We run fibre-to-the-home networks and need an unpowered optical splitter that feeds 32 subscribers from one exchange fibre, with a plug on every lead.
It lies in our existing splice trays, where fitters connect it by hand and replace it whole.

1. Volume is 50,000 a year. Factory cost should not exceed 25 euros, plugs included.
2. One single-mode input, 32 outputs, 1260 to 1650 nm. Loss from the input to any output is at most 17.5 dB with plugs; return loss is at least 50 dB.
3. Every lead plugs into an SC/APC adapter to IEC 61754-4: body 8.89 to 8.99 by 7.29 to 7.39 mm, key 1.7 mm wide, inner frame 5.4 to 5.6 mm wide and 6.6 to 6.8 mm over its catches, catch face 5.4 mm behind the frame's nose, ferrule 2.499 mm with an 8 degree tip. Contact force is 7.8 to 11.8 N when mated.
4. The tray clip takes a plain-sided case 26 to 30 mm wide, 4 to 5 mm high and up to 62 mm long. Beyond its ends the leads may spread over 50 mm.
5. No fibre inside the case may bend tighter than 25 mm radius.
6. Leads reach at least 1.3 m from the case. Each withstands a 5 N pull.
7. The case survives a thumb pressing with 50 N.
8. Total mass is at most 160 g.
9. It works from -40 to +85 °C in a closed, damp, dusty cabinet. It will not be under water.
10. Plugs go in and out by hand without tools and bear a 20 N pull at the finger hold. Their tips stay clean until use.
11. Rigid plug housings are rated V-0.
12. Each output lead has a place for its port number.

## Design

## What the numbers ask for

Splitting one fibre into 32 costs 10 log 32 = 15.05 dB before any imperfection, so 2.45 dB is left for the splitter, its joints and the plugs. The harder limits are mechanical. Thirty-three leads must leave a case at most 5 mm high, and the fibres must fan out in a short length without a bend under 25 mm.

The loads are 5 N on a lead, 20 N on a plug and 50 N from a thumb. Temperature adds one more: plastic tubing shrinks far more than glass. At -40 °C I estimate 0.9%, or 14 mm on a 1.5 m lead. That slack fibre must not be pushed into the case.

Each splitter has 33 plugs, so one cent on a plug piece costs 33 cents. The cost aim therefore calls for one plug design throughout, moulded in 1.65 million sets a year.

## Options, sized at the brief's limits

| Choice | Option | Result |
|---|---|---|
| Splitter | tree of 31 fused fibre couplers | each is tens of millimetres long; they don't fit the clip |
| | **planar waveguide chip** | 17.8 x 4.7 x 2 mm |
| Leads | 2 mm jacketed cord, about 3.8 g/m | 33 x 1.3 m = 163 g before any plug |
| | **0.9 mm tube round a loose fibre** | about 40 g at 1.5 m |
| Tubes leaving the case | parallel, 1.2 mm pitch, 62 mm case | two rows bend the outer fibre to R15, three rows to R23 |
| | **splayed, two rows of 16, 60 mm case** | R30 |
| Case | glass-filled plastic, 0.75 mm walls, 5 mm high | a thumb sinks it 1.9 mm; the glass is 0.75 mm below |
| | milled aluminium | machine time on every case works against the cost aim |
| | **stamped 0.5 mm stainless** | sinks 0.3 mm |

## Sixty millimetres, shared out

Along the case lie the input boot 4.5, free fibre 4, input capillary 5, chip 17.8, output array 7, fan 17.2 and output boot 4.5: 60 mm in all.

Parallel tubes force each fibre into an S, and they need a gap between them for resin and rubber. Splayed tubes let each fibre run in a single arc. The outermost moves 5.3 mm sideways in 17.2 mm, so R = (17.2² + 5.3²) / (2 x 5.3) = 30.6 mm, and it meets its tube at 34 degrees. The tubes touch at their mouths and are 0.3 mm apart at the boot's outer wall, so the resin can get between them.

## Holding glass in a steel box

The case is a channel 26.8 mm wide inside a cover 28 mm wide, with 0.1 mm of silicone adhesive a side. It is 4.5 mm high. Taking a 30 mm strip of cover as a beam on its skirts, with the thumb spread over 15 mm, the stress is about 195 MPa. Annealed 304 yields at about 205; 0.4 mm sheet would reach 305.

The chip lies in a soft silicone bedding whose cheeks prop the cover. The output array overhangs it, so case strain reaches the glass only through rubber and the slender fibres.

Each tube is potted over 3 mm in epoxy, which fills a well in the boot and bonds to the channel's floor. A 5 N pull gives 5 / (π x 0.9 x 3) = 0.6 MPa on the tube.

The fibres are fixed separately in the tubes' mouths, so that a cold tube keeps its slack fibre. The output fixing is stiff epoxy. The input fixing is soft silicone, because steel outgrows glass by about 16.5e-6 x 60 K x 50 mm = 0.05 mm, and the 4 mm input fibre is too short to absorb that.

## A plug that locks when pushed and frees when pulled

The adapter's hooks drop behind ridges on an inner frame. A grip slides 1.6 mm on that frame. Pushed, it drives two lugs. Drawn back, its ramps lift the hooks to 7.35 mm across, over the 6.65 mm ridges, and its front bars then pull on the ridges.

A 20 N pull puts 20 / (2 x 0.465 x 4) = 5.4 MPa on the bars' faces. Each bar spans 5.4 mm with a section modulus of about 0.27 mm³, so it bends at 10 x 5.4 / 12 / 0.27 = 17 MPa.

The spring has 0.5 mm wire, 3.5 mm mean diameter and 4.5 active coils: 70,000 x 0.5⁴ / (8 x 3.5³ x 4.5) = 2.8 N/mm. Compressed 3 mm it gives 8.5 N. Mating adds 0.3 mm, for 9.4 N.

The standard leaves the frame's nose a wall of 0.33 mm, which a glass-filled grade fills poorly. I use unfilled PA6 and size it for 2% of moisture swell: 5.45 mm becomes 5.56 in a 5.59 bore. The grip has walls of about 0.8 mm and must hold its size in the adapter, so it is glass-filled PBT.

## Pieces and processes

| Piece | Material | Process | What the process asks |
|---|---|---|---|
| Channel, cover | stainless 304, 0.5 mm | progressive stamping | one thickness, 0.5 mm inside bends |
| Input boot, output boot, bedding | silicone | compression moulding | openings along the pull; rubber strips off the pins |
| Grip, rear body | PBT-GF30 V0 | injection moulding, end slides | side features open sideways, drafted bores |
| Plug frame | PA6 V0 | the same | bores from both ends |
| Spring | stainless 304 | coiling | closed ends |
| Plug boot | TPE, polyester grade | injection moulding on a core pin | an undercut that strips off |
| Dust cap | LDPE | injection moulding | drafted outside |
| Marker sleeve | silicone | extruded and cut | one section |

At 50,000 cases and 1.65 million plugs a year, tooled processes suit every made piece. The steel needs no coating, which saves a step.

## What is bought

I buy the chip, the input capillary with its fibre, the 32-fibre V-groove array, the tubes for the leads, the adhesives, and the zirconia ferrule already set in its notched brass flange. Chip and arrays have 8 degree faces, so that reflections leave the core.

## Order of assembly

1. Align both arrays to the chip under light and bond them.
2. Bond the bedding into the channel and the optical core into the bedding.
3. Pass the tubes through the boots, thread in the fibres, bond the boots, pour the wells and cure.
4. Fix the fibres as they lie, then bond the cover on.
5. Thread marker (output leads only), plug boot, rear body and spring on each lead. Glue the fibre into its ferrule.
6. Close the frame with the rear body and push the boot on. Polish the tip, snap the grip on, test and cap.

## Check against the brief

| Target | Verdict |
|---|---|
| 25 euros | not costed, quotes needed before release; one plug design, uncoated stampings and stock ferrules serve it |
| 17.5 dB | to be tested; chip 16.2 + joints and plugs about 0.9 = 17.1 |
| Return loss 50 dB | to be tested |
| Adapter sizes | to be tested on moulded parts; nominal grip 8.94 x 7.36, frame 5.45 to 5.56, ridges 6.65 to 6.78 with swell. Key 1.7 and ferrule 2.499 at 8 degrees are as asked. Swell moves the catch face from 5.4 to 5.51 mm, to be checked against the standard's tolerance. The grip's width is in the middle of its limits. With 0.5 degrees of draft on top and bottom, a 7.35 mm grip would be 7.28 mm high at the corners, 0.01 mm under. These faces therefore have half that draft, and the height at the corners is 7.36 - 2 x 3.97 x tan 0.25° = 7.33 mm |
| Contact force | met at nominal size: 9.4 N with the lead slack, for 7.8 to 11.8; the spring must keep within 1.6 N |
| Tray clip | met: 60 x 28 x 4.5 mm, for 62 x 26-30 x 4-5; the output leads spread about 30 mm beyond it, for 50 |
| Bend radius 25 mm | met as laid, 30 mm; about 26 mm at -40 °C is an estimate, to be tested |
| Leads 1.3 m | met: 1.5 m |
| 5 N pull | to be tested; 0.6 MPa on the potted tube |
| 50 N thumb | not shown; stress is close to yield, so the cover needs temper-rolled 304, then a test |
| 160 g | met by estimate: pieces about 90 g + leads about 40 g = 130 g |
| -40 to +85 °C, damp, dust | not shown: in a straight tube with 0.125 mm of play, 0.9% of slack could coil to 0.125 / (2 x 0.009) = 7 mm radius, under G.657.A1's 10 mm. The tube must shrink less; then test |
| By hand, 20 N, clean tips | 20 N met: 17 MPa in the bars, where PBT-GF30 bears about 60 at 85 °C; closed caps cover the tips; release to be tested in adapters |
| V-0 housings | not shown; the frame's grade must be listed V-0 at its 0.33 mm nose wall |
| Port number | met: a sleeve on each output lead |

Weak spots still open:

- **Input fibre.** In the cold it carries an estimated 1.4 N and would buckle at about 2.1 N. Its share of a pull reaches the joint between capillary and chip, and must be worked out; too high a share calls for a stiffer tube, which takes more of the pull.
- **Pull on a mated lead.** The lead is glued to the sprung ferrule, so 5 N leaves only 4.4 N at the tips, under the 7.8 asked. If the buyer needs full force under a pull, the rear body must anchor the lead.
- **Pinching the case.** The floor is 0.25 mm below the output array and, sinking about 0.3 mm, would touch it if the case is squeezed off its support. The bedding's cheeks must run on beside the array.
- **Tip angle.** Play in the keys adds up to 1.5 degrees. On a 12 mm tip radius that moves the apex 12 x sin 8° x 0.0262 = 0.044 mm, against a usual 0.05. Polishing needs more than the rest, so a smaller tip radius must be specified.
- **Sealing and bending.** The boots keep out dust, not water, and their 1 mm outer walls ease the leads' bend only a little; bend tests must show whether they need lengthening.

design.py (build123d, millimetres) builds the pieces and their assembly, and ends with product, the parts list, where each made piece names the folder of its shop programs. Its other words: bodies: what moves as one, the first standing still; joins: how the copies of a body hold; joints: a tree, each at 0 in the pose drawn; stops: copies that meet at the end of a range; springs: their two ends; cables: drawn only; order: each copy with the way it comes from, and how far; show: about six seconds of the product at work; in_place: wound, tied or threaded where it sits; yearly: how many are made in a year; spec: the ratings, loads, sizes and flows of such a product; tools: tool points with their payload.

FILE: design.py
"""1:32 PLC fibre splitter: a steel case round a waveguide chip, and 33 leads with SC/APC plugs."""
from math import cos, radians, sin, sinh, tan

from build123d import *


DRAFT = 0.5
PLAY, SLIDE = 0.1, 0.07  # a side, between mouldings, and at the narrowest of the grip's drafted bore
POLISH = 8  # slant of every optical face
LEAD_D, LEAD_BORE, FIBRE_D = 0.9, 0.5, 0.25  # bend-insensitive G.657.A1 fibre, loose in a pre-shrunk tube

# Case: x along it, the input at +x
CASE_L, CASE_W, CASE_H, SKIRT_H = 60, 28, 4.5, 4.4
SHEET, BOND = 0.5, 0.1  # bears a thumb's 50 N across the case
BEND_R = SHEET  # the long edges are as sharp as 304 bends
CHANNEL_W, CHANNEL_H = CASE_W - 2 * (SHEET + BOND), CASE_H - SHEET - BEND_R
END_W, END_H = CHANNEL_W - 2 * SHEET, CASE_H - 2 * SHEET  # end boots and bedding fill the case's section
DAM_L, ANCHOR_L, WALL_L = 0.5, 3, 1  # through a boot from inside: a dam, a well for the resin, the outer wall
END_L = DAM_L + ANCHOR_L + WALL_L
INPUT_WELL, OUTPUT_WELL, ANCHOR_H = 8, 22, END_H - 0.2  # the resin bonds the primed tubes to the channel's floor
FIXING_L, FIXING_H, WICK_L = 1, 2, 2  # adhesive over and in the tubes' mouths keeps a cold tube from pushing its fibre into the case
INPUT_FIXING_W, OUTPUT_FIXING_W = 2, 17
HOLE_D, SLOT_W, SLOT_H = 0.8, 15, 1.4  # the boots grip each tube; in the output dam the holes run together
COLUMNS, ROWS, FOCUS = 16, 2, 10.6  # the tubes point at a focus inside, so that each fibre runs in one arc of R30 or more
SPREAD, SPREAD_X = 2, 16  # the leads' pitch, that far outside the case
CHIP_L, CHIP_W, CHIP_H = 17.8, 4.7, 2
ARRAY_BASE, LID_L, LID_H = 1.5, 4, 1
INPUT_L, INPUT_D, OUTPUT_L, OUTPUT_W, CORE_PITCH = 5, 1.8, 7, 5.7, 0.127
INPUT_SPAN = 4  # of fibre, up to its tube's mouth; the soft fixing there gives as the steel grows
CHIP_X = CASE_L / 2 - END_L - INPUT_SPAN - INPUT_L - CHIP_L / 2
BED_L, BED_GAP = 26, 3  # it runs from the input boot; the gap passes the input array
BED_T = (END_H - CHIP_H) / 2 - BOND  # with its glue it sets the waveguides level with the input lead

# SC/APC plug to IEC 61754-4: z runs back from the frame's nose, the key is at +y
FRAME_W, FRAME_H = 5.45, 5.45  # with 2% of swell the frame keeps to the standard, and every fit on it stays free
TOP_R, LOW_R = 1.6, 0.6  # the unlike corners key the frame in the grip
NOSE_BORE, NOSE_DEPTH = 4.8, 5.5  # takes the adapter's sleeve holder
FRAME_L, WALL_BORE, SEAT_Z, REAR_BORE = 19, 3, 6.2, 4.4
RIDGE_W, RIDGE_H, RIDGE_Z, CATCH_Z = 6.65, 4, 3.5, 5.4  # the adapter's hooks drop in behind CATCH_Z
LUG_Z, LUG_END = 7.8, 9.4
SLIT_W, SLIT_Z = 3.2, 10
BARB_H, BARB_Z, BARB_END, SNAP, LAND = 2, 16, 17.5, 0.4, 0.4

GRIP_W, GRIP_H, GRIP_Z, GRIP_END, GRIP_R = 8.94, 7.36, 1.7, 24, 0.5  # centred in the adapter's limits, draft included
LEAD_IN_R = 1.6
WAIST_W, WAIST_Z, WAIST_END, WAIST_STEP = 8.3, 13.5, 21.2, 0.5
KEY_W, KEY_H, KEY_Z, KEY_END = 1.7, 0.8, 6.3, 11.5
RIBS, RIB_Z, RIB_PITCH, RIB_W, RIB_L, RIB_H = 5, 15.2, 1.1, 8.6, 0.6, 6.2
TRACK_W, TRACK_H = 7.35, 5.4  # the side tracks lift the adapter's hooks 0.3 clear of the ridges
BAR_TIP_W, BAR_Z, BAR_END = 6.6, 2.6, 2.8  # the front bars slope both ways, so that the hooks ride on and off
STROKE = 1.6  # of the grip, which lies drawn back
WINDOW_H, WINDOW_END = RIDGE_H + 0.1, LUG_END + STROKE  # the ridges' flanks hold the frame to the key within 0.9 degrees
RAMP_Z, RAMP_END, NOTCH_END = 5.75, CATCH_Z + STROKE, LUG_END
PORT_D, PORT_Z = 1, 12.5
TONGUE_END, TONGUE_GAP = 19, 0.5  # slits free a tongue in each side, which springs over ridge and lug
GAP_Z = WINDOW_END - TONGUE_GAP  # the slits run on past the tongue's tip, full width into the window

FERRULE_D, FERRULE_L, TIP_D, TIP_L, TIP_Z = 2.499, 10.5, 1.5, 0.7, -1.9  # 7.3 before the catch, 7 when mated
COLLAR_D, COLLAR_L, STEM_D, STEM_L, STEM_BORE = 4.2, 3, 2.6, 7, 1.1
SOCKET_L, CHAMFER = TIP_Z + FERRULE_L - SEAT_Z, 0.15
NOTCH_W, NOTCH_ROOT = 1.5, 1.6
SPLINE_W, SPLINE_Z = 1.46, 8.2  # flat-flanked ribs in the notches hold the slanted tip within 0.6 degrees
SPLINE_TIP, SPLINE_END = 0.8, 8.8  # their lead-in ends short of the spring
TRAVEL = 1  # of the ferrule
WIRE, SPRING_D, COILS, SPRING_FREE, SPRING_L = 0.5, 4, 4.5, 9, 6  # 8.5 N at rest, 9.4 N mated
SPRING_Z = SEAT_Z + COLLAR_L
BODY_Z, STOP_Z = SPRING_Z + SPRING_L, SPRING_Z + STEM_L + TRAVEL
PLATE_Z = FRAME_L + 2 * PLAY  # the rear body goes in past its place, so that the barbs always drop in
BOOT_Z, SPIGOT_D, SPIGOT_END, BEAD_D, BEAD_Z = 20.2, 3.2, 24.5, 3.8, 22.5
BOOT_D, SHOULDER_Z, NECK_D, NECK_Z, TAIL_D, TAIL_R, BOOT_END = 5.2, 25.5, 3.2, 27, 2.4, 0.3, 33
THROAT_D, THROAT_Z, TAIL_BORE = 1.6, 26, 1
CAP_D, CAP_Z, HEAD_D, HEAD_L, HEAD_R = 4.2, -4.2, 5, 1.3, 0.7
CAP_END = NOSE_DEPTH  # it stops on the frame's wall, 0.9 clear of the polished tip
CAP_BORE, RING_D, RING_Z, RING_LEAD = 2.6, 2.3, 0, 0.6  # a ring 0.2 tight grips the ferrule
MARKER_D, MARKER_Z, MARKER_L = 2.5, 33.5, 6.5
MARKER_BORE = 0.85  # slid on wet with alcohol, it grips its lead once dry

CASE_AT = Pos(16, 80, 0)
STACKS = [(-81, -104.5, 2), (-67, -104, 11), (-51, -103, 24), (-37, -102, 29),
          (-24, -98, 36), (-10.5, -96, 39), (2.5, -92.5, 44), (17.5, -88.5, 51)]
TIERS, INPUT_PLUG = 4, (52.5, -90.5, -46)
COIL_AT, COIL_TOP, COIL_FOOT, COIL_DEPTH, COIL_H, COIL_TURNS = Vector(-70, 31), 51, 53, 38, 16, 4
LOOP_AT, LOOP_R, LOOP_TURNS = Vector(90.5, 28), 35, 6
LOOP_IN, LOOP_OUT = [Vector(80, 80, 2), Vector(114, 65, 2)], [Vector(117, -9, 2), Vector(101, -38, 3)]


def turned(*corners):
    """A round body about z from the (diameter, z) corners of its half section."""
    with BuildPart() as body:
        with BuildSketch(Plane.XZ):
            Polygon(*[(d / 2, z) for d, z in corners], align=None)
        revolve(axis=Axis.Z)
    return body.part


def both_sides(height, *corners):
    """A prism of that height along y from its (width, z) corners, at +x and at -x."""
    with BuildPart() as pair:
        with BuildSketch(Plane.XZ):
            Polygon(*[(w / 2, z) for w, z in corners], align=None)
        extrude(amount=height / 2, both=True)
        mirror(about=Plane.YZ)
    return pair.part


def widened(size, length):
    """A size after that length of draft on both sides."""
    return size + 2 * length * tan(radians(DRAFT))


def trough(width, height):
    """A U of sheet, open upward."""
    with BuildPart() as sheet:
        with BuildSketch(Plane.YZ) as section:
            Rectangle(width, height, align=(Align.CENTER, Align.MIN))
            fillet(section.vertices().group_by(Axis.Y)[0], BEND_R + SHEET)
            with Locations((0, SHEET + height)):
                RectangleRounded(width - 2 * SHEET, 2 * height, BEND_R, mode=Mode.SUBTRACT)
        extrude(amount=CASE_L / 2, both=True)
    return sheet.part


def make_channel():
    return trough(CHANNEL_W, CHANNEL_H)


def make_cover():
    return trough(CASE_W, SKIRT_H)


def rays(columns, rows):
    """The tubes' ways through a boot, z along each. Their mouths lie side by side in the dam's inner face."""
    mouths = [Vector(FOCUS * sinh((column - (columns - 1) / 2) * LEAD_D / FOCUS), (row - (rows - 1) / 2) * LEAD_D)
              for column in range(columns) for row in range(rows)]
    return [Plane(mouth, z_dir=mouth + (0, 0, FOCUS)).location for mouth in mouths]


INPUT_RAYS, OUTPUT_RAYS = rays(1, 1), rays(COLUMNS, ROWS)


def end_boot(tubes, well):
    with BuildPart() as boot:
        with BuildSketch():
            RectangleRounded(CASE_W - 2 * SHEET, END_H, BEND_R)  # ears shut the corners over the channel's walls
            split(bisect_by=Plane.ZX.offset(CHANNEL_H - CASE_H / 2))
            RectangleRounded(END_W, END_H, BEND_R)
        extrude(amount=END_L)
        with Locations((0, 0, DAM_L + ANCHOR_L / 2)):  # walled on four sides, and shut below by the channel's floor
            Box(well, END_H, ANCHOR_L, mode=Mode.SUBTRACT)
        with Locations(tubes):
            Cylinder(HOLE_D / 2, 3 * END_L, mode=Mode.SUBTRACT)
    return boot.part


def make_input_boot():
    return end_boot(INPUT_RAYS, INPUT_WELL)


def make_output_boot():
    with BuildPart() as boot:
        add(end_boot(OUTPUT_RAYS, OUTPUT_WELL))
        with BuildSketch():
            Rectangle(SLOT_W, SLOT_H)
        extrude(amount=DAM_L, mode=Mode.SUBTRACT)
    return boot.part


def anchor(tubes, well):
    with BuildPart() as epoxy:
        with Locations((0, (ANCHOR_H - END_H) / 2, DAM_L + ANCHOR_L / 2)):
            Box(well, ANCHOR_H, ANCHOR_L)
        with Locations(tubes):
            Cylinder(LEAD_D / 2, 3 * END_L, mode=Mode.SUBTRACT)
    return epoxy.part


def make_input_anchor():
    return anchor(INPUT_RAYS, INPUT_WELL)


def make_output_anchor():
    return anchor(OUTPUT_RAYS, OUTPUT_WELL)


def fixing(tubes, width, foot):
    """A bead on the dam's inner face, down to that foot. It wicks into each tube and grips the fibre."""
    with BuildPart() as adhesive:
        with Locations(tubes):
            Cylinder(LEAD_BORE / 2, 2 * WICK_L)
        split(bisect_by=Plane.XY)
        with Locations((0, FIXING_H / 2, 0)):
            Box(width, FIXING_H / 2 + foot, FIXING_L, align=(Align.CENTER, Align.MAX, Align.MAX))
        with Locations(tubes):
            Cylinder(FIBRE_D / 2, 3 * WICK_L, mode=Mode.SUBTRACT)
    return adhesive.part


def make_input_fixing():
    return fixing(INPUT_RAYS, INPUT_FIXING_W, FIXING_H / 2)


def make_output_fixing():
    return fixing(OUTPUT_RAYS, OUTPUT_FIXING_W, END_H / 2)


def make_bedding():
    """A soft cradle. The channel's walls centre it, its slot locates the chip, and its cheeks prop floor and cover against a thumb."""
    shoulder = INPUT_SPAN + INPUT_L - CHIP_H / 2 * tan(radians(POLISH))  # stops the chip's slanted end
    with BuildPart() as bedding:
        with BuildSketch():
            RectangleRounded(END_W, END_H, BEND_R)
        extrude(amount=-BED_L)
        for start, width in ((0, BED_GAP), (shoulder, CHIP_W + 2 * BOND)):
            with BuildSketch(Plane.XY.offset(-start)):
                with Locations((0, BED_T)):
                    Rectangle(width, END_H)
            extrude(amount=start - BED_L, mode=Mode.SUBTRACT)
    return bedding.part


def glass(width, *corners):
    """A glass block from its (x, z) corners about the waveguides' plane, its ends slanted."""
    with BuildPart() as block:
        with BuildSketch(Plane.XZ):
            Polygon(*[(x + z * tan(radians(POLISH)), z) for x, z in corners], align=None)
        extrude(amount=width / 2, both=True)
    return block.part


def make_splitter_chip():
    x, z = CHIP_L / 2, CHIP_H / 2
    return glass(CHIP_W, (-x, -z), (x, -z), (x, z), (-x, z))


def make_input_array():
    """A glass capillary round the fibre, slanted like the chip."""
    with BuildPart() as capillary:
        Cylinder(INPUT_D / 2, 2 * INPUT_L, rotation=(0, 90, 0))
        split(bisect_by=Plane.YZ.rotated((0, POLISH, 0)))
    return capillary.part


def make_output_array():
    """V-groove block and lid, with a bead of epoxy over the fibres behind the lid."""
    return glass(OUTPUT_W, (0, -ARRAY_BASE), (-OUTPUT_L, -ARRAY_BASE), (-OUTPUT_L, LID_H / 2), (-LID_L, LID_H), (0, LID_H))


def frame_section(play=0):
    with BuildSketch() as section:
        Rectangle(FRAME_W + 2 * play, FRAME_H + 2 * play)
        fillet(section.vertices().group_by(Axis.Y)[-1], TOP_R + play)
        fillet(section.vertices().group_by(Axis.Y)[0], LOW_R + play)
    return section.sketch


def grip_bore():
    """Cored from both ends. The frame's ridges and lugs pass along two grooves and snap out into the windows."""
    groove = RIDGE_W + 2 * SLIDE
    with BuildPart() as bore:
        for end in (GRIP_Z, GRIP_END):
            with BuildSketch(Plane.XY.offset(WINDOW_END)):
                add(frame_section(SLIDE))
            extrude(amount=end - WINDOW_END, taper=-DRAFT)
        for z, width in ((WINDOW_END, RIDGE_W - 2 * SNAP), (WAIST_Z, groove), (GRIP_END, widened(groove, GRIP_END - WAIST_Z))):
            with BuildSketch(Plane.XY.offset(z)):
                Rectangle(width, widened(WINDOW_H, z - WINDOW_END))
        loft(ruled=True)
    return bore.part


def make_grip():
    x, y = GRIP_W / 2, widened(GRIP_H, -GRIP_W / 4) / 2  # top and bottom are drafted from the middle, by half of DRAFT
    with BuildPart() as grip:
        with BuildSketch(Plane.XY.offset(GRIP_Z)) as section:
            Polygon((x, y), (0, GRIP_H / 2), (-x, y), (-x, -y), (0, -GRIP_H / 2), (x, -y), align=None)
            fillet([v for v in section.vertices() if abs(v.X) > x / 2], GRIP_R)
        extrude(amount=GRIP_END - GRIP_Z)
        with BuildSketch(Plane.XZ):  # the round front corners lead into the adapter
            with Locations((0, GRIP_END)):
                RectangleRounded(GRIP_W, 2 * (GRIP_END - GRIP_Z), LEAD_IN_R)
        extrude(amount=GRIP_H, both=True, mode=Mode.INTERSECT)
        # the waist with its finger ribs
        add(both_sides(GRIP_H, (GRIP_W, WAIST_Z), (GRIP_W, WAIST_END), (WAIST_W, WAIST_END - WAIST_STEP), (WAIST_W, WAIST_Z + WAIST_STEP)), mode=Mode.SUBTRACT)
        with Locations(*[(0, 0, RIB_Z + k * RIB_PITCH) for k in range(RIBS)]):
            Box(RIB_W, RIB_H, RIB_L)
        with BuildSketch(Plane.XZ.offset(-GRIP_H / 2 - KEY_H)):  # key
            with Locations((0, (KEY_Z + KEY_END) / 2)):
                SlotOverall(KEY_END - KEY_Z, KEY_W, rotation=90)
        extrude(amount=2 * KEY_H)
        add(grip_bore(), mode=Mode.SUBTRACT)
        # tracks, windows, and the ramps that lift the adapter's hooks
        add(both_sides(TRACK_H, (BAR_TIP_W, GRIP_Z), (GRIP_W, GRIP_Z), (GRIP_W, WINDOW_END), (TRACK_W, WINDOW_END), (TRACK_W, BAR_Z)), mode=Mode.SUBTRACT)
        add(both_sides(WINDOW_H, (TRACK_W, BAR_END), (TRACK_W, RIDGE_Z), (RIDGE_W, RIDGE_Z)), mode=Mode.SUBTRACT)
        with Locations((0, 0, (RIDGE_Z + WINDOW_END) / 2)):
            Box(GRIP_W, WINDOW_H, WINDOW_END - RIDGE_Z, mode=Mode.SUBTRACT)
        add(both_sides(TRACK_H, (TRACK_W, RAMP_Z), (TRACK_W, NOTCH_END), (0, NOTCH_END), (0, RAMP_END), (FRAME_W, RAMP_END)), mode=Mode.SUBTRACT)
        with Locations(*[(0, side * (RIDGE_H + TONGUE_GAP) / 2, (GAP_Z + TONGUE_END) / 2) for side in (1, -1)]):
            Box(GRIP_W, TONGUE_GAP, TONGUE_END - GAP_Z, mode=Mode.SUBTRACT)
        with Locations((0, 0, PORT_Z)):
            Cylinder(PORT_D / 2, GRIP_W, rotation=(0, 90, 0), mode=Mode.SUBTRACT)
    return grip.part


def frame_bore():
    mouth, crest = widened(REAR_BORE, FRAME_L - SEAT_Z), NOTCH_ROOT + PLAY
    flank = (SPLINE_W / 2, SEAT_Z), (SPLINE_W / 2, SPLINE_Z), (SPLINE_TIP / 2, SPLINE_END)
    with BuildPart() as bore:
        add(turned((0, 0), (NOSE_BORE, 0), (NOSE_BORE, NOSE_DEPTH), (WALL_BORE, NOSE_DEPTH), (WALL_BORE, SEAT_Z),
                   (REAR_BORE, SEAT_Z), (mouth, FRAME_L - LAND), (mouth + 2 * CHAMFER, FRAME_L), (0, FRAME_L)))
        with BuildSketch(Plane.YZ.offset(crest), Plane.YZ.offset(-crest - REAR_BORE)):  # ribs keep the flange from turning
            Polygon(*flank, *[(-y, z) for y, z in reversed(flank)], align=None)
        extrude(amount=REAR_BORE, mode=Mode.SUBTRACT)
        with BuildSketch(Plane.XY.offset(SLIT_Z)):  # slits let the sides spring over the barbs
            Rectangle(SLIT_W, GRIP_H)
        extrude(amount=FRAME_L - SLIT_Z, taper=-DRAFT)
    return bore.part


def make_plug_frame():
    with BuildPart() as frame:
        with BuildSketch():
            add(frame_section())
        extrude(amount=FRAME_L)
        with Locations((0, 0, (RIDGE_Z + CATCH_Z) / 2)):  # ridges: the grip draws the plug out by them
            Box(RIDGE_W, RIDGE_H, CATCH_Z - RIDGE_Z)
        # lugs: the grip pushes the plug in by them
        add(both_sides(RIDGE_H, (0, LUG_Z), (FRAME_W, LUG_Z), (RIDGE_W, LUG_END - LAND), (RIDGE_W, LUG_END), (0, LUG_END)))
        add(frame_bore(), mode=Mode.SUBTRACT)
        with Locations((0, 0, (BARB_Z - PLAY + BARB_END) / 2)):  # windows for the barbs
            Box(FRAME_W, BARB_H + 2 * PLAY, BARB_END - BARB_Z + PLAY, mode=Mode.SUBTRACT)
    return frame.part


def make_ferrule():
    stock = TIP_D * tan(radians(POLISH))  # polished off at a slant
    with BuildPart() as ferrule:
        add(turned((0, -stock), (TIP_D, -stock), (FERRULE_D, TIP_L), (FERRULE_D, FERRULE_L), (0, FERRULE_L)))
        split(bisect_by=Plane.XY.rotated((0, POLISH, 0)))
    return ferrule.part


def make_flange():
    end = COLLAR_L + STEM_L
    with BuildPart() as flange:
        add(turned((FERRULE_D, 0), (COLLAR_D, 0), (COLLAR_D, COLLAR_L), (STEM_D, COLLAR_L), (STEM_D, end),
                   (STEM_BORE, end), (STEM_BORE, SOCKET_L), (FERRULE_D, SOCKET_L)))
        rims = flange.edges().group_by(Axis.Z)
        chamfer(rims[0] + rims[-1], CHAMFER)
        with BuildSketch():
            with PolarLocations(NOTCH_ROOT + NOTCH_W / 2, 2):
                Rectangle(NOTCH_W, NOTCH_W)
        extrude(amount=COLLAR_L, mode=Mode.SUBTRACT)
    return flange.part


def tube(outside, bore, length):
    with BuildPart() as body:
        with BuildSketch():
            Circle(outside / 2)
            Circle(bore / 2, mode=Mode.SUBTRACT)
        extrude(amount=length)
    return body.part


def make_spring():
    return tube(SPRING_D, SPRING_D - 2 * WIRE, SPRING_L)


def make_marker_sleeve():
    return tube(MARKER_D, MARKER_BORE, MARKER_L)


def spigot():
    """The rear body's tail, whose bead holds the boot."""
    return (SPIGOT_D, BOOT_Z), (SPIGOT_D, BEAD_Z), (BEAD_D, BEAD_Z), (BEAD_D, BEAD_Z + LAND), (SPIGOT_D, SPIGOT_END - LAND), (SPIGOT_D, SPIGOT_END)


def make_rear_body():
    guide, barb_d = STEM_D + 2 * PLAY, widened(REAR_BORE, BARB_END - SEAT_Z) + 2 * SNAP
    with BuildPart() as body:
        add(turned((0, BARB_Z), (REAR_BORE, BARB_Z), (barb_d, BARB_END - LAND), (barb_d, BARB_END), (0, BARB_END)))
        Box(barb_d + 1, BARB_H, 2 * BARB_END + 1, mode=Mode.INTERSECT)  # two barbs are left of the ring
        with BuildSketch(Plane.XY.offset(PLATE_Z)):
            add(frame_section())
        extrude(amount=BOOT_Z - PLATE_Z)
        add(turned((0, BODY_Z), (REAR_BORE, BODY_Z), (REAR_BORE, BOOT_Z), *spigot(), (0, SPIGOT_END)))
        add(turned((0, BODY_Z), (guide, BODY_Z), (guide, STOP_Z), (STEM_BORE, STOP_Z),
                   (widened(STEM_BORE, SPIGOT_END - STOP_Z), SPIGOT_END), (0, SPIGOT_END)), mode=Mode.SUBTRACT)
        chamfer(body.edges().group_by(Axis.Z)[0], CHAMFER)  # leads it into the frame and over the flange's stem
    return body.part


def make_plug_boot():
    with BuildPart() as boot:
        add(turned(*spigot(), (THROAT_D, THROAT_Z), (TAIL_BORE, BOOT_END), (TAIL_D, BOOT_END), (NECK_D, NECK_Z),
                   (BOOT_D, SHOULDER_Z), (widened(BOOT_D, SHOULDER_Z - BOOT_Z), BOOT_Z)))
        fillet(boot.edges().group_by(Axis.Z)[-1].sort_by(SortBy.RADIUS)[-1], TAIL_R)
    return boot.part

def make_dust_cap():
    head = CAP_Z + HEAD_L
    with BuildPart() as cap:
        add(turned((0, CAP_Z), (HEAD_D, CAP_Z), (HEAD_D, head), (widened(CAP_D, CAP_END - head), head), (CAP_D, CAP_END),
                   (CAP_BORE, CAP_END), (CAP_BORE, RING_Z + RING_LEAD), (RING_D, RING_Z), (RING_D, head), (0, head)))
        fillet(cap.edges().sort_by(Axis.Z)[0], HEAD_R)
        chamfer(cap.edges().group_by(Axis.Z)[-1].sort_by(SortBy.RADIUS)[0], CHAMFER)
    return cap.part


def plug_at(x, y, turn, tier=0):
    return Pos(x, y, GRIP_H / 2 + tier * (GRIP_H + KEY_H)) * Rot(0, 0, turn + 180) * Rot(90, 0, 0) * Pos(0, 0, -CAP_Z)


def end_at(way):
    return CASE_AT * Plane((way * (CASE_L / 2 - END_L), 0, CASE_H / 2), (0, way, 0), (way, 0, 0)).location


OUTPUTS = [plug_at(*stack, tier) for stack in STACKS for tier in range(TIERS)]
PLUGS = [*OUTPUTS, plug_at(*INPUT_PLUG)]
INPUT = len(PLUGS)
CHIP_AT = CASE_AT * Pos(CHIP_X, 0, CASE_H / 2)
UP, LEFT, RIGHT = Vector(0, 0, 1), Vector(-1, 0, 0), Vector(1, 0, 0)


def point(place, x=0, y=0, z=0):
    return (place * Pos(x, y, z)).position


def back(place):
    """The way along a place's z: from a plug's tip to its lead, or out along a tube."""
    return point(place, z=1) - place.position


def fibre(start, way, ray):
    """The span from an array to its tube's mouth."""
    return {"d": FIBRE_D, "finish": "clear", "through": [["case", start, way], ["case", ray.position, back(ray)]]}


def lead(n, ray, points):
    """A fibre in its tube, through the end boot and the points to the ferrule of plug n."""
    plug, way = PLUGS[n - 1], back(ray)
    row = [ray.position + way * END_L / abs(way.X), *points, point(plug, z=MARKER_Z + MARKER_L)]
    ways = [way, *[((b - a).normalized() + (c - b).normalized()).normalized() for a, b, c in zip(row, row[1:], row[2:])], -back(plug)]
    return {"d": LEAD_D, "finish": "white plastic",
            "through": [["case", ray.position, way], *[["case", *stop] for stop in zip(row, ways)], [f"ferrule {n}", point(plug, z=SEAT_Z + SOCKET_L), -back(plug)]]}


def output_cables(n):
    column, row = divmod(n - 1, ROWS)
    across, high = (COLUMNS - 1) / 2 - column, row - (ROWS - 1) / 2
    start = point(CHIP_AT, -CHIP_L / 2 - OUTPUT_L, across * ROWS * CORE_PITCH, high * FIBRE_D)
    ray = end_at(-1) * OUTPUT_RAYS[n - 1]
    stack, tier = divmod(n - 1, TIERS)
    out, steps = (len(STACKS) - 1) / 2 - stack, 8 * COIL_TURNS + 3
    points = [point(end_at(-1), -across * SPREAD, high * SPREAD, END_L + SPREAD_X)]
    for k in range(steps + 1):
        angle, down, climb = radians(90 + 45 * k), k / steps, max(0, 1 - k / 2)
        width, depth = COIL_TOP + (COIL_FOOT - COIL_TOP) * down + out, COIL_DEPTH + out + len(STACKS) * climb
        points.append(COIL_AT + (width * cos(angle), depth * sin(angle), LEAD_D / 2 + tier + COIL_H * (1 - down) * (1 - climb / 2)))
    behind = point(PLUGS[n - 1], z=2 * BOOT_END)
    points.append(behind + (points[-1] - behind) / 5 - UP * behind.Z / 3)
    return [fibre(start, LEFT, ray), lead(n, ray, points)]


def input_cables():
    ray, points = end_at(1), []
    for k in range(8 * LOOP_TURNS + 1):
        angle, twist = radians(-45 * k), radians(45 * k / (LOOP_TURNS + 1))
        r = LOOP_R + cos(twist)
        points.append(LOOP_AT + (r * cos(angle), r * sin(angle), LEAD_D / 2 + 1 + sin(twist)))
    return [fibre(point(CHIP_AT, CHIP_L / 2 + INPUT_L), RIGHT, ray), lead(INPUT, ray, LOOP_IN + points + LOOP_OUT)]


if __name__ == "__main__":
    grip, frame, ferrule, flange, spring = make_grip(), make_plug_frame(), make_ferrule(), make_flange(), make_spring()
    rear_body, plug_boot, dust_cap, marker = make_rear_body(), make_plug_boot(), make_dust_cap(), make_marker_sleeve()
    assembly = Compound(children=[
        CASE_AT * make_channel(),  # Channel-1
        CASE_AT * Pos(0, 0, CASE_H) * Rot(180, 0, 0) * make_cover(),  # Cover-1
        end_at(1) * make_input_boot(),  # Input boot-1
        end_at(-1) * make_output_boot(),  # Output boot-1
        end_at(1) * make_input_anchor(),  # Input anchor-1
        end_at(-1) * make_output_anchor(),  # Output anchor-1
        end_at(1) * make_input_fixing(),  # Input fixing-1
        end_at(-1) * make_output_fixing(),  # Output fixing-1
        end_at(1) * make_bedding(),  # Bedding-1
        CHIP_AT * make_splitter_chip(),  # Splitter chip-1
        CHIP_AT * Pos(CHIP_L / 2, 0, 0) * make_input_array(),  # Input array-1
        CHIP_AT * Pos(-CHIP_L / 2, 0, 0) * make_output_array(),  # Output array-1
        *[plug * grip for plug in PLUGS],  # Grip
        *[plug * frame for plug in PLUGS],  # Plug frame
        *[plug * Pos(0, 0, TIP_Z) * ferrule for plug in PLUGS],  # Ferrule
        *[plug * Pos(0, 0, SEAT_Z) * flange for plug in PLUGS],  # Flange
        *[plug * Pos(0, 0, SPRING_Z) * spring for plug in PLUGS],  # Spring
        *[plug * rear_body for plug in PLUGS],  # Rear body
        *[plug * plug_boot for plug in PLUGS],  # Plug boot
        *[plug * dust_cap for plug in PLUGS],  # Dust cap
        *[plug * Pos(0, 0, MARKER_Z) * marker for plug in OUTPUTS],  # Marker sleeve
    ])

NUMBERS = range(1, INPUT + 1)
GREEN, CAP_OFF = "#4cb852 plastic", 12
HOUSING = "PBT-GF30 V0"  # takes up no water, so the grip keeps its size in the adapter; its tongues snap at 1% strain
FRAME_GRADE = "PA6 V0"
FERRULE = "SC/APC zirconia ferrule 2.499 x 10.5, bore 0.125, in its notched brass flange"


def slide(name, n, on, way, length, **more):
    plug = PLUGS[n - 1]
    return {"name": f"{name} {n}", "type": "slide", "on": on, "moves": f"{name} {n}", "at": plug.position, "axis": back(plug) * way, "range": [0, length], **more}


def plug_steps(n):
    rear = back(PLUGS[n - 1])
    steps = [("Plug frame", -rear), ("Spring", rear), ("Rear body", rear), ("Plug boot", rear), ("Grip", -rear), ("Dust cap", -rear)]
    if n != INPUT:
        steps.append(("Marker sleeve", rear))
    return [{"group": f"plug {n}", "steps": [{"put": [f"Flange-{n}", f"Ferrule-{n}"]}, *[{"put": [f"{piece}-{n}"], "from": way, "travel": 30} for piece, way in steps]]},
            {"put": [f"@plug {n}"], "from": UP, "travel": 40}]


product = {
    "name": "1:32 PLC fibre splitter with SC/APC plugs",
    "yearly": 50000,
    "pieces": {
        "Channel": {"folder": "channel", "material": "stainless steel 304", "finish": "stainless steel"},
        "Cover": {"folder": "cover", "material": "stainless steel 304", "finish": "stainless steel"},
        "Input boot": {"folder": "input_boot", "material": "silicone", "finish": "light grey rubber"},
        "Output boot": {"folder": "output_boot", "material": "silicone", "finish": "light grey rubber"},
        "Input anchor": {"bought": "two-part thixotropic epoxy resin, poured round 1 lead", "material": "epoxy resin", "finish": "clear", "grams": 0.1},
        "Output anchor": {"bought": "two-part thixotropic epoxy resin, poured round 32 leads", "material": "epoxy resin", "finish": "clear", "grams": 0.2},
        "Input fixing": {"bought": "neutral-cure flowable silicone adhesive, poured round 1 fibre", "material": "silicone", "finish": "clear", "grams": 0.005},
        "Output fixing": {"bought": "UV and heat curing epoxy resin, poured round 32 fibres", "material": "epoxy resin", "finish": "clear", "grams": 0.06},
        "Bedding": {"folder": "bedding", "material": "silicone", "finish": "white rubber"},
        "Splitter chip": {"bought": "PLC splitter chip 1x32 with cover glass, 1260-1650 nm, 16.2 dB", "material": "glass", "finish": "clear", "grams": 0.4},
        "Input array": {"bought": "glass capillary 1.8 x 5 with 1 fibre G.657.A1, 8 degrees", "material": "glass", "finish": "clear", "grams": 0.03},
        "Output array": {"bought": "V-groove fibre array, 32 fibres G.657.A1 at 0.127, 8 degrees", "material": "glass", "finish": "clear", "grams": 0.25},
        "Grip": {"folder": "grip", "material": HOUSING, "finish": GREEN},
        "Plug frame": {"folder": "frame", "material": FRAME_GRADE, "finish": "white plastic"},
        "Ferrule": {"bought": FERRULE, "material": "ceramic", "finish": "white plastic", "grams": 0.3},
        "Flange": {"bought": FERRULE, "material": "brass C360", "finish": "nickel", "grams": 0.45},
        "Spring": {"folder": "spring", "material": "stainless steel 304", "finish": "stainless steel"},
        "Rear body": {"folder": "rear_body", "material": HOUSING, "finish": GREEN},
        "Plug boot": {"folder": "plug_boot", "material": "TPE", "finish": GREEN},  # a polyester grade for 85 C
        "Dust cap": {"folder": "dust_cap", "material": "LDPE", "finish": GREEN},
        "Marker sleeve": {"folder": "marker", "material": "silicone", "finish": "white rubber"},
    },
    "bodies": {"case": ["Channel-1"],
               **{f"ferrule {n}": [f"Ferrule-{n}", f"Flange-{n}"] for n in NUMBERS},
               **{f"grip {n}": [f"Grip-{n}"] for n in NUMBERS},
               **{f"cap {n}": [f"Dust cap-{n}"] for n in NUMBERS}},
    "joins": [*[[piece, "Channel-1", "glue"] for piece in ("Cover-1", "Input boot-1", "Output boot-1", "Bedding-1")],  # silicone adhesive
              *[[f"{end} boot-1", "Cover-1", "glue"] for end in ("Input", "Output")],  # silicone adhesive
              *[[f"{end} anchor-1", "Channel-1", "glue"] for end in ("Input", "Output")],  # the resin itself, through the bottom of each well
              ["Input fixing-1", "Input boot-1", "glue"], ["Output fixing-1", "Channel-1", "glue"],  # the adhesives themselves
              *[[piece, "Splitter chip-1", "glue"] for piece in ("Bedding-1", "Input array-1", "Output array-1")],  # the bedding with silicone adhesive, the arrays with UV epoxy
              *[[f"{a}-{n}", f"{b}-{n}", how] for n in NUMBERS for a, b, how in  # epoxy also bonds each fibre into its ferrule and its tube into the flange
                (("Rear body", "Plug frame", "snap"), ("Plug boot", "Rear body", "snap"), ("Grip", "Plug frame", "snap"))]],
    "joints": [joint for n in NUMBERS for joint in (
        slide("ferrule", n, "case", 1, TRAVEL),
        slide("grip", n, "case", -1, STROKE),
        slide("cap", n, f"ferrule {n}", -1, CAP_OFF, loose=True, holds_by=[f"Dust cap-{n}", f"Ferrule-{n}"]))],
    "stops": [{"joint": f"{joint} {n}", "at": at, "between": [f"{a}-{n}", f"{b}-{n}"]} for n in NUMBERS for joint, at, a, b in
              (("ferrule", 0, "Flange", "Plug frame"), ("ferrule", TRAVEL, "Flange", "Rear body"), ("grip", 0, "Grip", "Plug frame"), ("grip", STROKE, "Grip", "Plug frame"))],
    "springs": [{"copy": f"Spring-{n}", "from": [f"ferrule {n}", point(plug, z=SPRING_Z)], "to": ["case", point(plug, z=BODY_Z)]} for n, plug in zip(NUMBERS, PLUGS)],
    # each fibre runs unbroken from its array to its ferrule's tip, and every lead is 1.5 m long; drawn in two lengths, the leads 1.35 to 1.56 m
    "cables": [*[cable for n in NUMBERS[:-1] for cable in output_cables(n)], *input_cables()],
    # the tubes pass the end boots before the resin is poured into the wells, and the fibres are fixed as they lie once it has cured; marker, plug boot, rear body and spring are threaded on before the fibre is glued,
    # and each tip is polished to its slant in the plug, before the grip goes on
    "order": [{"group": "core", "steps": [{"put": ["Splitter chip-1"]}, {"put": ["Input array-1"], "from": RIGHT, "travel": 10}, {"put": ["Output array-1"], "from": LEFT, "travel": 10}]},
              {"put": ["Channel-1"]},
              *[{"put": put, "from": UP, "travel": 15} for put in (["Bedding-1"], ["@core"], ["Input boot-1", "Output boot-1"])],
              {"put": ["Input anchor-1", "Output anchor-1"], "in_place": "poured"},
              {"put": ["Input fixing-1", "Output fixing-1"], "in_place": "poured"},
              {"put": ["Cover-1"], "from": UP, "travel": 15},
              *[step for n in NUMBERS for step in plug_steps(n)]],
    "show": [{"move": {f"{joint} {n}": to for n in NUMBERS for joint, to in move.items()}, "seconds": 1.2}
             for move in ({"cap": CAP_OFF}, {"grip": STROKE}, {"ferrule": TRAVEL}, {"grip": 0, "ferrule": 0}, {"cap": 0})],
    "spec": {"mates": [[f"Grip-{INPUT}", "SC/APC plug IEC 61754-4"]],
             "swap": {"pull": back(PLUGS[-1]), "grip": f"Grip-{INPUT}", "release": f"grip {INPUT}", "tools": False},
             "loads": [{"on": f"Grip-{INPUT}", "newtons": 20, "way": back(PLUGS[-1])},
                       {"on": "Input anchor-1", "newtons": 10, "way": RIGHT},  # twice the 5 N pull that a 0.9 lead is rated for
                       {"on": "Cover-1", "newtons": 50, "way": -UP, "at": point(CASE_AT, z=CASE_H)}],
             "grams": 160},
}
